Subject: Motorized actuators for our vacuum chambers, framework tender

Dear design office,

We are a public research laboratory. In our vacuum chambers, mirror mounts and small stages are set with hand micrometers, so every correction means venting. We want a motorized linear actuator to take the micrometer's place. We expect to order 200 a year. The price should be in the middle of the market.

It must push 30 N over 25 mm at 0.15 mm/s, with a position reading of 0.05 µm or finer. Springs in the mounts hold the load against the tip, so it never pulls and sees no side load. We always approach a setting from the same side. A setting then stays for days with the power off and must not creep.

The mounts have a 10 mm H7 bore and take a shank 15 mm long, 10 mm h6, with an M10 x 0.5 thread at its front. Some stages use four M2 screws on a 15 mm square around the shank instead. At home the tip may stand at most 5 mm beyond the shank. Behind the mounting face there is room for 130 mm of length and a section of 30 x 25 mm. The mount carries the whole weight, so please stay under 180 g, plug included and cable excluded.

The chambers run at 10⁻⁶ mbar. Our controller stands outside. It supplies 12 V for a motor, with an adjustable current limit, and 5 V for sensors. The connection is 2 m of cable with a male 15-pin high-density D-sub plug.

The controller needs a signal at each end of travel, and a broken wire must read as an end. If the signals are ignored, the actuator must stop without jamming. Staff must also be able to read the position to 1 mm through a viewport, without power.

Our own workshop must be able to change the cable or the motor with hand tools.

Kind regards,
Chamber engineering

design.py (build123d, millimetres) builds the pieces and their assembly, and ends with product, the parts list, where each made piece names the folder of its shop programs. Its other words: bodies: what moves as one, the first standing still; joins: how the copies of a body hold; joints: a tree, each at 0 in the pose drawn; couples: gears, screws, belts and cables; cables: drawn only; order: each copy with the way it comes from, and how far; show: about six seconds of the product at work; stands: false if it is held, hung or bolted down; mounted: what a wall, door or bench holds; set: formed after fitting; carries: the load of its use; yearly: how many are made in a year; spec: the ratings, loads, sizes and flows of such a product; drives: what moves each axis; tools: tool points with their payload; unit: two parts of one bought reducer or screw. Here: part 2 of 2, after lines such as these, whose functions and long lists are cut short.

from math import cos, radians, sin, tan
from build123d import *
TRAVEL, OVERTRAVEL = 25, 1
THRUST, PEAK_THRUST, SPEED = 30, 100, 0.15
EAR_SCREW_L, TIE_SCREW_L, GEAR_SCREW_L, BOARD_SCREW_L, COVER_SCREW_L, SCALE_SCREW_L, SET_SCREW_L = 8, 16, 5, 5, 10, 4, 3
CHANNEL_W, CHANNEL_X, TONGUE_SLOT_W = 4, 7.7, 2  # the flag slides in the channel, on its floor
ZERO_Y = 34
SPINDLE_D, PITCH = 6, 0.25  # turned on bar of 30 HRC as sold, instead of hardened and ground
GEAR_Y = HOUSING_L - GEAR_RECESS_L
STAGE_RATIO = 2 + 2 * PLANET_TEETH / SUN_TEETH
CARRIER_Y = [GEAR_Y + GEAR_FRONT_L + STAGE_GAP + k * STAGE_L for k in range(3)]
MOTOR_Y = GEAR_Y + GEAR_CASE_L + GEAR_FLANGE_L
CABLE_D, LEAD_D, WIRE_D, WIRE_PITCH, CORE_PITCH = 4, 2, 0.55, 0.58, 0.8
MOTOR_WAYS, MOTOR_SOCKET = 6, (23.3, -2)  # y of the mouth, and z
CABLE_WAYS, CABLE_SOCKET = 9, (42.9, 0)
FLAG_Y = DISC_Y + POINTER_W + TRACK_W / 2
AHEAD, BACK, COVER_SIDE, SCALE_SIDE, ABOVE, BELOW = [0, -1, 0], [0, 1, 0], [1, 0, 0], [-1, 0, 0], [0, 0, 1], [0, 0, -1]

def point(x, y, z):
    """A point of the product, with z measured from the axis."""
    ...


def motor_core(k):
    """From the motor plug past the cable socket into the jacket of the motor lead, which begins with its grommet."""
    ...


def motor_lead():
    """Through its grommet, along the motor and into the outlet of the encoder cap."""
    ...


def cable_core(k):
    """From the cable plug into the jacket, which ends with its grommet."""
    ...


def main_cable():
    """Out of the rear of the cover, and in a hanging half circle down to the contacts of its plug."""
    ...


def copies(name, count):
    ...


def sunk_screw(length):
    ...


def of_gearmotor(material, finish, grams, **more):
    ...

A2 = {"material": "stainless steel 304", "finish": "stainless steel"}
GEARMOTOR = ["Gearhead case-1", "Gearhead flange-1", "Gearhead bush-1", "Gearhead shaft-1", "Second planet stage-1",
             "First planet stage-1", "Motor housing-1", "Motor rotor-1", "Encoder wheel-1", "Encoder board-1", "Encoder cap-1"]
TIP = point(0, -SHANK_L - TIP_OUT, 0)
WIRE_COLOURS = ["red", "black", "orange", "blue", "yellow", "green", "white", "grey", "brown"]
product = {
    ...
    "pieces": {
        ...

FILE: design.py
        "Gearhead flange": of_gearmotor("PPS-GF40", "black plastic", 1.7),
        "Gearhead bush": of_gearmotor("sintered bronze", "bronze", 0.8),
        "Gearhead shaft": of_gearmotor("stainless steel 420", "steel", 3.6),
        "Second planet stage": of_gearmotor("steel C45", "steel", 2.2),
        "First planet stage": of_gearmotor("steel C45", "steel", 2),
        "Motor housing": of_gearmotor("steel DC01", "black paint", 18),
        "Motor rotor": of_gearmotor("copper", "copper", 4),
        "Encoder wheel": of_gearmotor("ferrite", "dark grey plastic", 0.3),
        "Encoder board": of_gearmotor("FR4", "green plastic", 0.3),
        "Encoder cap": of_gearmotor("PPS-GF40", "black plastic", 0.6),
        "Limit sensor": {"bought": "slotted optical sensor GP1S092HCPIF, 5 mA", "finish": "black plastic", "grams": 0.05},
        "Motor socket": {"bought": "JST SH socket SM06B-SRSS-TB, 1 A", "finish": "white plastic", "grams": 0.15},
        "Motor plug": {"bought": "JST SH plug SHR-06V-S, 1 A", "finish": "white plastic", "grams": 0.1},
        "Cable socket": {"bought": "JST SH socket SM09B-SRSS-TB, 1 A", "finish": "white plastic", "grams": 0.2},
        "Cable plug": {"bought": "JST SH plug SHR-09V-S, 1 A", "finish": "white plastic", "grams": 0.15},
        "D-sub plug": {"bought": "D-sub HD15 male plug with hood, 3 A, on 2 m of nine-core PTFE cable", "finish": "nickel", "grams": 16},
        # Screws that end in closed holes are bought vented, and drawn solid
        "Ear screw": {"bought": f"ISO4762 M2x{EAR_SCREW_L}", **A2},
        "Tie screw": {"bought": f"ISO4762 M1.6x{TIE_SCREW_L}", **A2},
        "Gearhead screw": {"bought": f"ISO4762 M2x{GEAR_SCREW_L}", **A2},
        "Board screw": {"bought": f"ISO4762 M2x{BOARD_SCREW_L}", **A2},
        "Set screw": {"bought": f"ISO4026 M3x{SET_SCREW_L}", **A2},
        "Cover screw": sunk_screw(COVER_SCREW_L),
        "Scale screw": sunk_screw(SCALE_SCREW_L),
    },
    "bodies": {
        "housing": [],
        "coupling": ["Gearhead shaft-1", "Drive sleeve-1", "Set screw-2"],
        "plunger": ["Spindle-1", "Ball-1", "Disc-1", "Drive pin-1", "Set screw-1"],
        "flag": ["Limit flag-1"],
        "second stage": ["Second planet stage-1"],
        "first stage": ["First planet stage-1"],
        "rotor": ["Motor rotor-1", "Encoder wheel-1"],
    },
    "joins": [
        ["Shank-1", "Front body-1", "press"], ["Shank-1", "Nut-1", "stake"],
        # A low-outgassing epoxy; lip and cone carry the thrust
        ["Nut-1", "Shank-1", "glue"], ["Ball-1", "Spindle-1", "glue"],
        *[[part, "Limit board-1", "solder"] for part in (*copies("Limit sensor", 2), "Motor socket-1", "Cable socket-1")],
        # A low-outgassing thread locker, which a key undoes
        ["Set screw-1", "Spindle-1", "glue"], ["Set screw-2", "Drive sleeve-1", "glue"], ["Set screw-3", "Rear block-1", "glue"],
        *[[screw, "Gearhead case-1", "glue"] for screw in copies("Gearhead screw", 4)],
        # Keyed plugs with a friction lock, which come out by hand
        ["Motor plug-1", "Motor socket-1", "press"], ["Cable plug-1", "Cable socket-1", "press"],
    ],
    # The ranges are the controller's; the limits trip 0.5 mm beyond each end, and the dogs meet at 1 mm.
    "joints": [
        {"name": "screw", "type": "hinge", "on": "housing", "moves": "coupling", "at": point(0, GEAR_Y, 0), "axis": AHEAD, "range": [0, 360 * TRAVEL / PITCH]},
        {"name": "plunger", "type": "slide", "on": "coupling", "moves": "plunger", "at": point(0, ZERO_Y, 0), "axis": AHEAD, "range": [0, TRAVEL]},
        {"name": "flag", "type": "slide", "on": "housing", "moves": "flag", "at": point(CHANNEL_X, FLAG_Y, 0), "axis": AHEAD, "range": [0, TRAVEL]},
        {"name": "second stage", "type": "hinge", "on": "housing", "moves": "second stage", "at": point(0, CARRIER_Y[1], 0), "axis": AHEAD},
        {"name": "first stage", "type": "hinge", "on": "housing", "moves": "first stage", "at": point(0, CARRIER_Y[2], 0), "axis": AHEAD},
        {"name": "rotor", "type": "hinge", "on": "housing", "moves": "rotor", "at": point(0, MOTOR_Y, 0), "axis": AHEAD},
    ],
    "couples": [
        # The groove of the disc turns past the tongue of the flag, and takes it along
        {"follows": "flag", "drive": "plunger", "ratio": 1, "between": ["Limit flag-1", "Disc-1"]},
        {"follows": "screw", "drive": "plunger", "ratio": 360 / PITCH, "between": ["Nut-1", "Spindle-1"]},
        {"follows": "second stage", "drive": "screw", "ratio": STAGE_RATIO, "between": ["Second planet stage-1", "Gearhead shaft-1"], "unit": True},
        {"follows": "first stage", "drive": "second stage", "ratio": STAGE_RATIO, "between": ["First planet stage-1", "Second planet stage-1"], "unit": True},
        {"follows": "rotor", "drive": "first stage", "ratio": STAGE_RATIO, "between": ["Motor rotor-1", "First planet stage-1"], "unit": True},
    ],
    # 2.5 mNm of the motor x 140.6 at 50% give 0.17 N m, and 30 N on the screw ask 0.016 N m; the controller's current limit
    # holds the peak to 0.053 N m, or 100 N, for the sake of the fine thread. At a lead angle of 0.8 degrees it locks itself and needs no brake.
    # 5,060 rpm give 36 rpm and 0.15 mm/s; 64 counts a motor turn give 0.028 um.
    "drives": [{"joint": "plunger", "by": ["Motor housing-1", "Motor rotor-1"], "rated": THRUST, "peak": PEAK_THRUST, "speed": SPEED}],
    "tools": [{"on": "Ball-1", "at": TIP, "payload_kg": round(THRUST / 9.81, 2)}],
    # Rails, both from the controller outside the chamber, through the D-sub plug and the nine-core PTFE cable (AWG 30) to socket J1:
    #   12 V PWM, 0.03 A at 30 N, limited to 0.055 A, 0.6 A at stall without the limit: J1.1 and J1.2, through the ferrite chokes
    #   L1 and L2 (0.9 A) to J2.1 and J2.2, red and black cores of the motor lead. With C5 and C6, 2.2 nF from each brush to ground,
    #   the chokes keep the noise of the brushes out of the cable.
    #   5 V, 25 mA: J1.3 and ground J1.4, for both limit sensors and, by J2.3 and J2.4, orange and blue cores, the encoder.
    # Inputs of the controller: encoder A and B by the yellow and green cores, J2.5 and J2.6 to J1.5 and J1.6; front limit J1.7,
    #   rear limit J1.8, their return J1.9. A limit is low only while its beam gets through, and the controller pulls it up,
    #   so a dead LED, an open joint, a broken wire or a lost supply reads as tripped. Home is the rear limit, met from the front.
    # The H-bridge, its current limit and the emergency stop that cuts it are in the controller.
    "cables": [
        {"d": CABLE_D, "finish": "light grey plastic", "through": main_cable()},
        *[{"d": WIRE_D, "finish": f"{WIRE_COLOURS[k]} plastic", "through": cable_core(k)} for k in range(CABLE_WAYS)],
        *[{"d": WIRE_D, "finish": f"{WIRE_COLOURS[k]} plastic", "through": motor_core(k)} for k in range(MOTOR_WAYS)],
        {"d": LEAD_D, "finish": "black plastic", "through": motor_lead()},
    ],
    "order": [
        {"put": ["Front body-1"]},
        {"put": ["Shank-1"], "from": BACK, "travel": 60},
        # Threads start at any angle, so nut and stop ring are each turned until the dogs bite right, by a depth gauge on the
        # unit's own plunger, before they are fixed; 45 degrees off change the bite by 0.03.
        {"put": ["Nut-1"], "from": BACK, "travel": 60},
        {"group": "plunger", "steps": [
            {"put": ["Spindle-1"]},
            {"put": ["Ball-1"], "from": AHEAD, "travel": 8},
            {"put": ["Set screw-1"], "from": BACK, "travel": 8},  # tightened on the pin through the web of the sleeve
            {"put": ["Drive sleeve-1"], "from": BACK, "travel": 40},
            {"put": ["Disc-1"], "from": BACK, "travel": 22},
            {"put": ["Drive pin-1"], "from": ABOVE, "travel": 15}]},
        {"group": "drive", "steps": [
            {"put": ["Rear block-1"]},
            {"put": GEARMOTOR, "from": BACK, "travel": 18},
            {"put": copies("Gearhead screw", 4), "from": AHEAD, "travel": 24},
            {"put": ["Stop ring-1"], "from": AHEAD, "travel": 12},
            {"put": ["Set screw-3"], "from": BELOW, "travel": 8},
            {"put": ["@plunger"], "from": AHEAD, "travel": 16},
            {"put": ["Set screw-2"], "from": COVER_SIDE, "travel": 12}]},
        {"put": ["@drive"], "from": BACK, "travel": 65},  # the greased spindle is screwed into the nut by its motor, not pushed
        # The screws are tightened while the plunger runs near home, so that the rear block settles in line within the play of its spigot.
        {"put": copies("Ear screw", 2), "path": [[0, -10, 0], [-8, 0, 0]]},
        {"put": copies("Tie screw", 2), "from": BACK, "travel": 82},
        {"put": ["Limit flag-1"], "from": COVER_SIDE, "travel": 8},
        {"group": "board", "steps": [
            {"put": ["Limit board-1"]},
            {"put": ["Motor socket-1", "Cable socket-1"], "from": COVER_SIDE, "travel": 6},
            {"put": copies("Limit sensor", 2), "from": SCALE_SIDE, "travel": 6}]},
        {"put": ["@board"], "from": COVER_SIDE, "travel": 10},
        {"put": copies("Board screw", 2), "from": COVER_SIDE, "travel": 10},
        {"put": ["Motor plug-1", "Cable plug-1"], "path": [[0, 3.2, 0], [8, 0, 0]]},
        {"put": ["D-sub plug-1"], "from": COVER_SIDE, "travel": 20},
        {"put": ["Cable grommet-1", "Lead grommet-1"], "from": COVER_SIDE, "travel": 10},  # slid onto the wires before their plugs
        {"put": ["Cable clamp-1"], "from": COVER_SIDE, "travel": 10},
        {"put": ["Side cover-1"], "from": COVER_SIDE, "travel": 12},
        {"put": copies("Cover screw", 2), "from": COVER_SIDE, "travel": 14},
        {"put": ["Scale plate-1"], "from": SCALE_SIDE, "travel": 8},
        {"put": ["Scale screw-1"], "from": SCALE_SIDE, "travel": 8},
    ],
    "show": [{"move": {"plunger": mm}, "seconds": seconds} for mm, seconds in ((TRAVEL, 3), (10, 1.8), (0, 1.2))],
    "carries": [{"on": ["Ball-1"], "newtons": THRUST, "way": BACK}],
    "stands": False,
    "mounted": ["Shank-1"],
    "spec": {"size": [None, 135, None], "grams": 150, "volts": 12, "watts": 2, "mates": [["Shank-1", "M10x0.5"]],
             "loads": [{"on": "Ball-1", "newtons": THRUST, "way": BACK, "at": TIP}]},
}
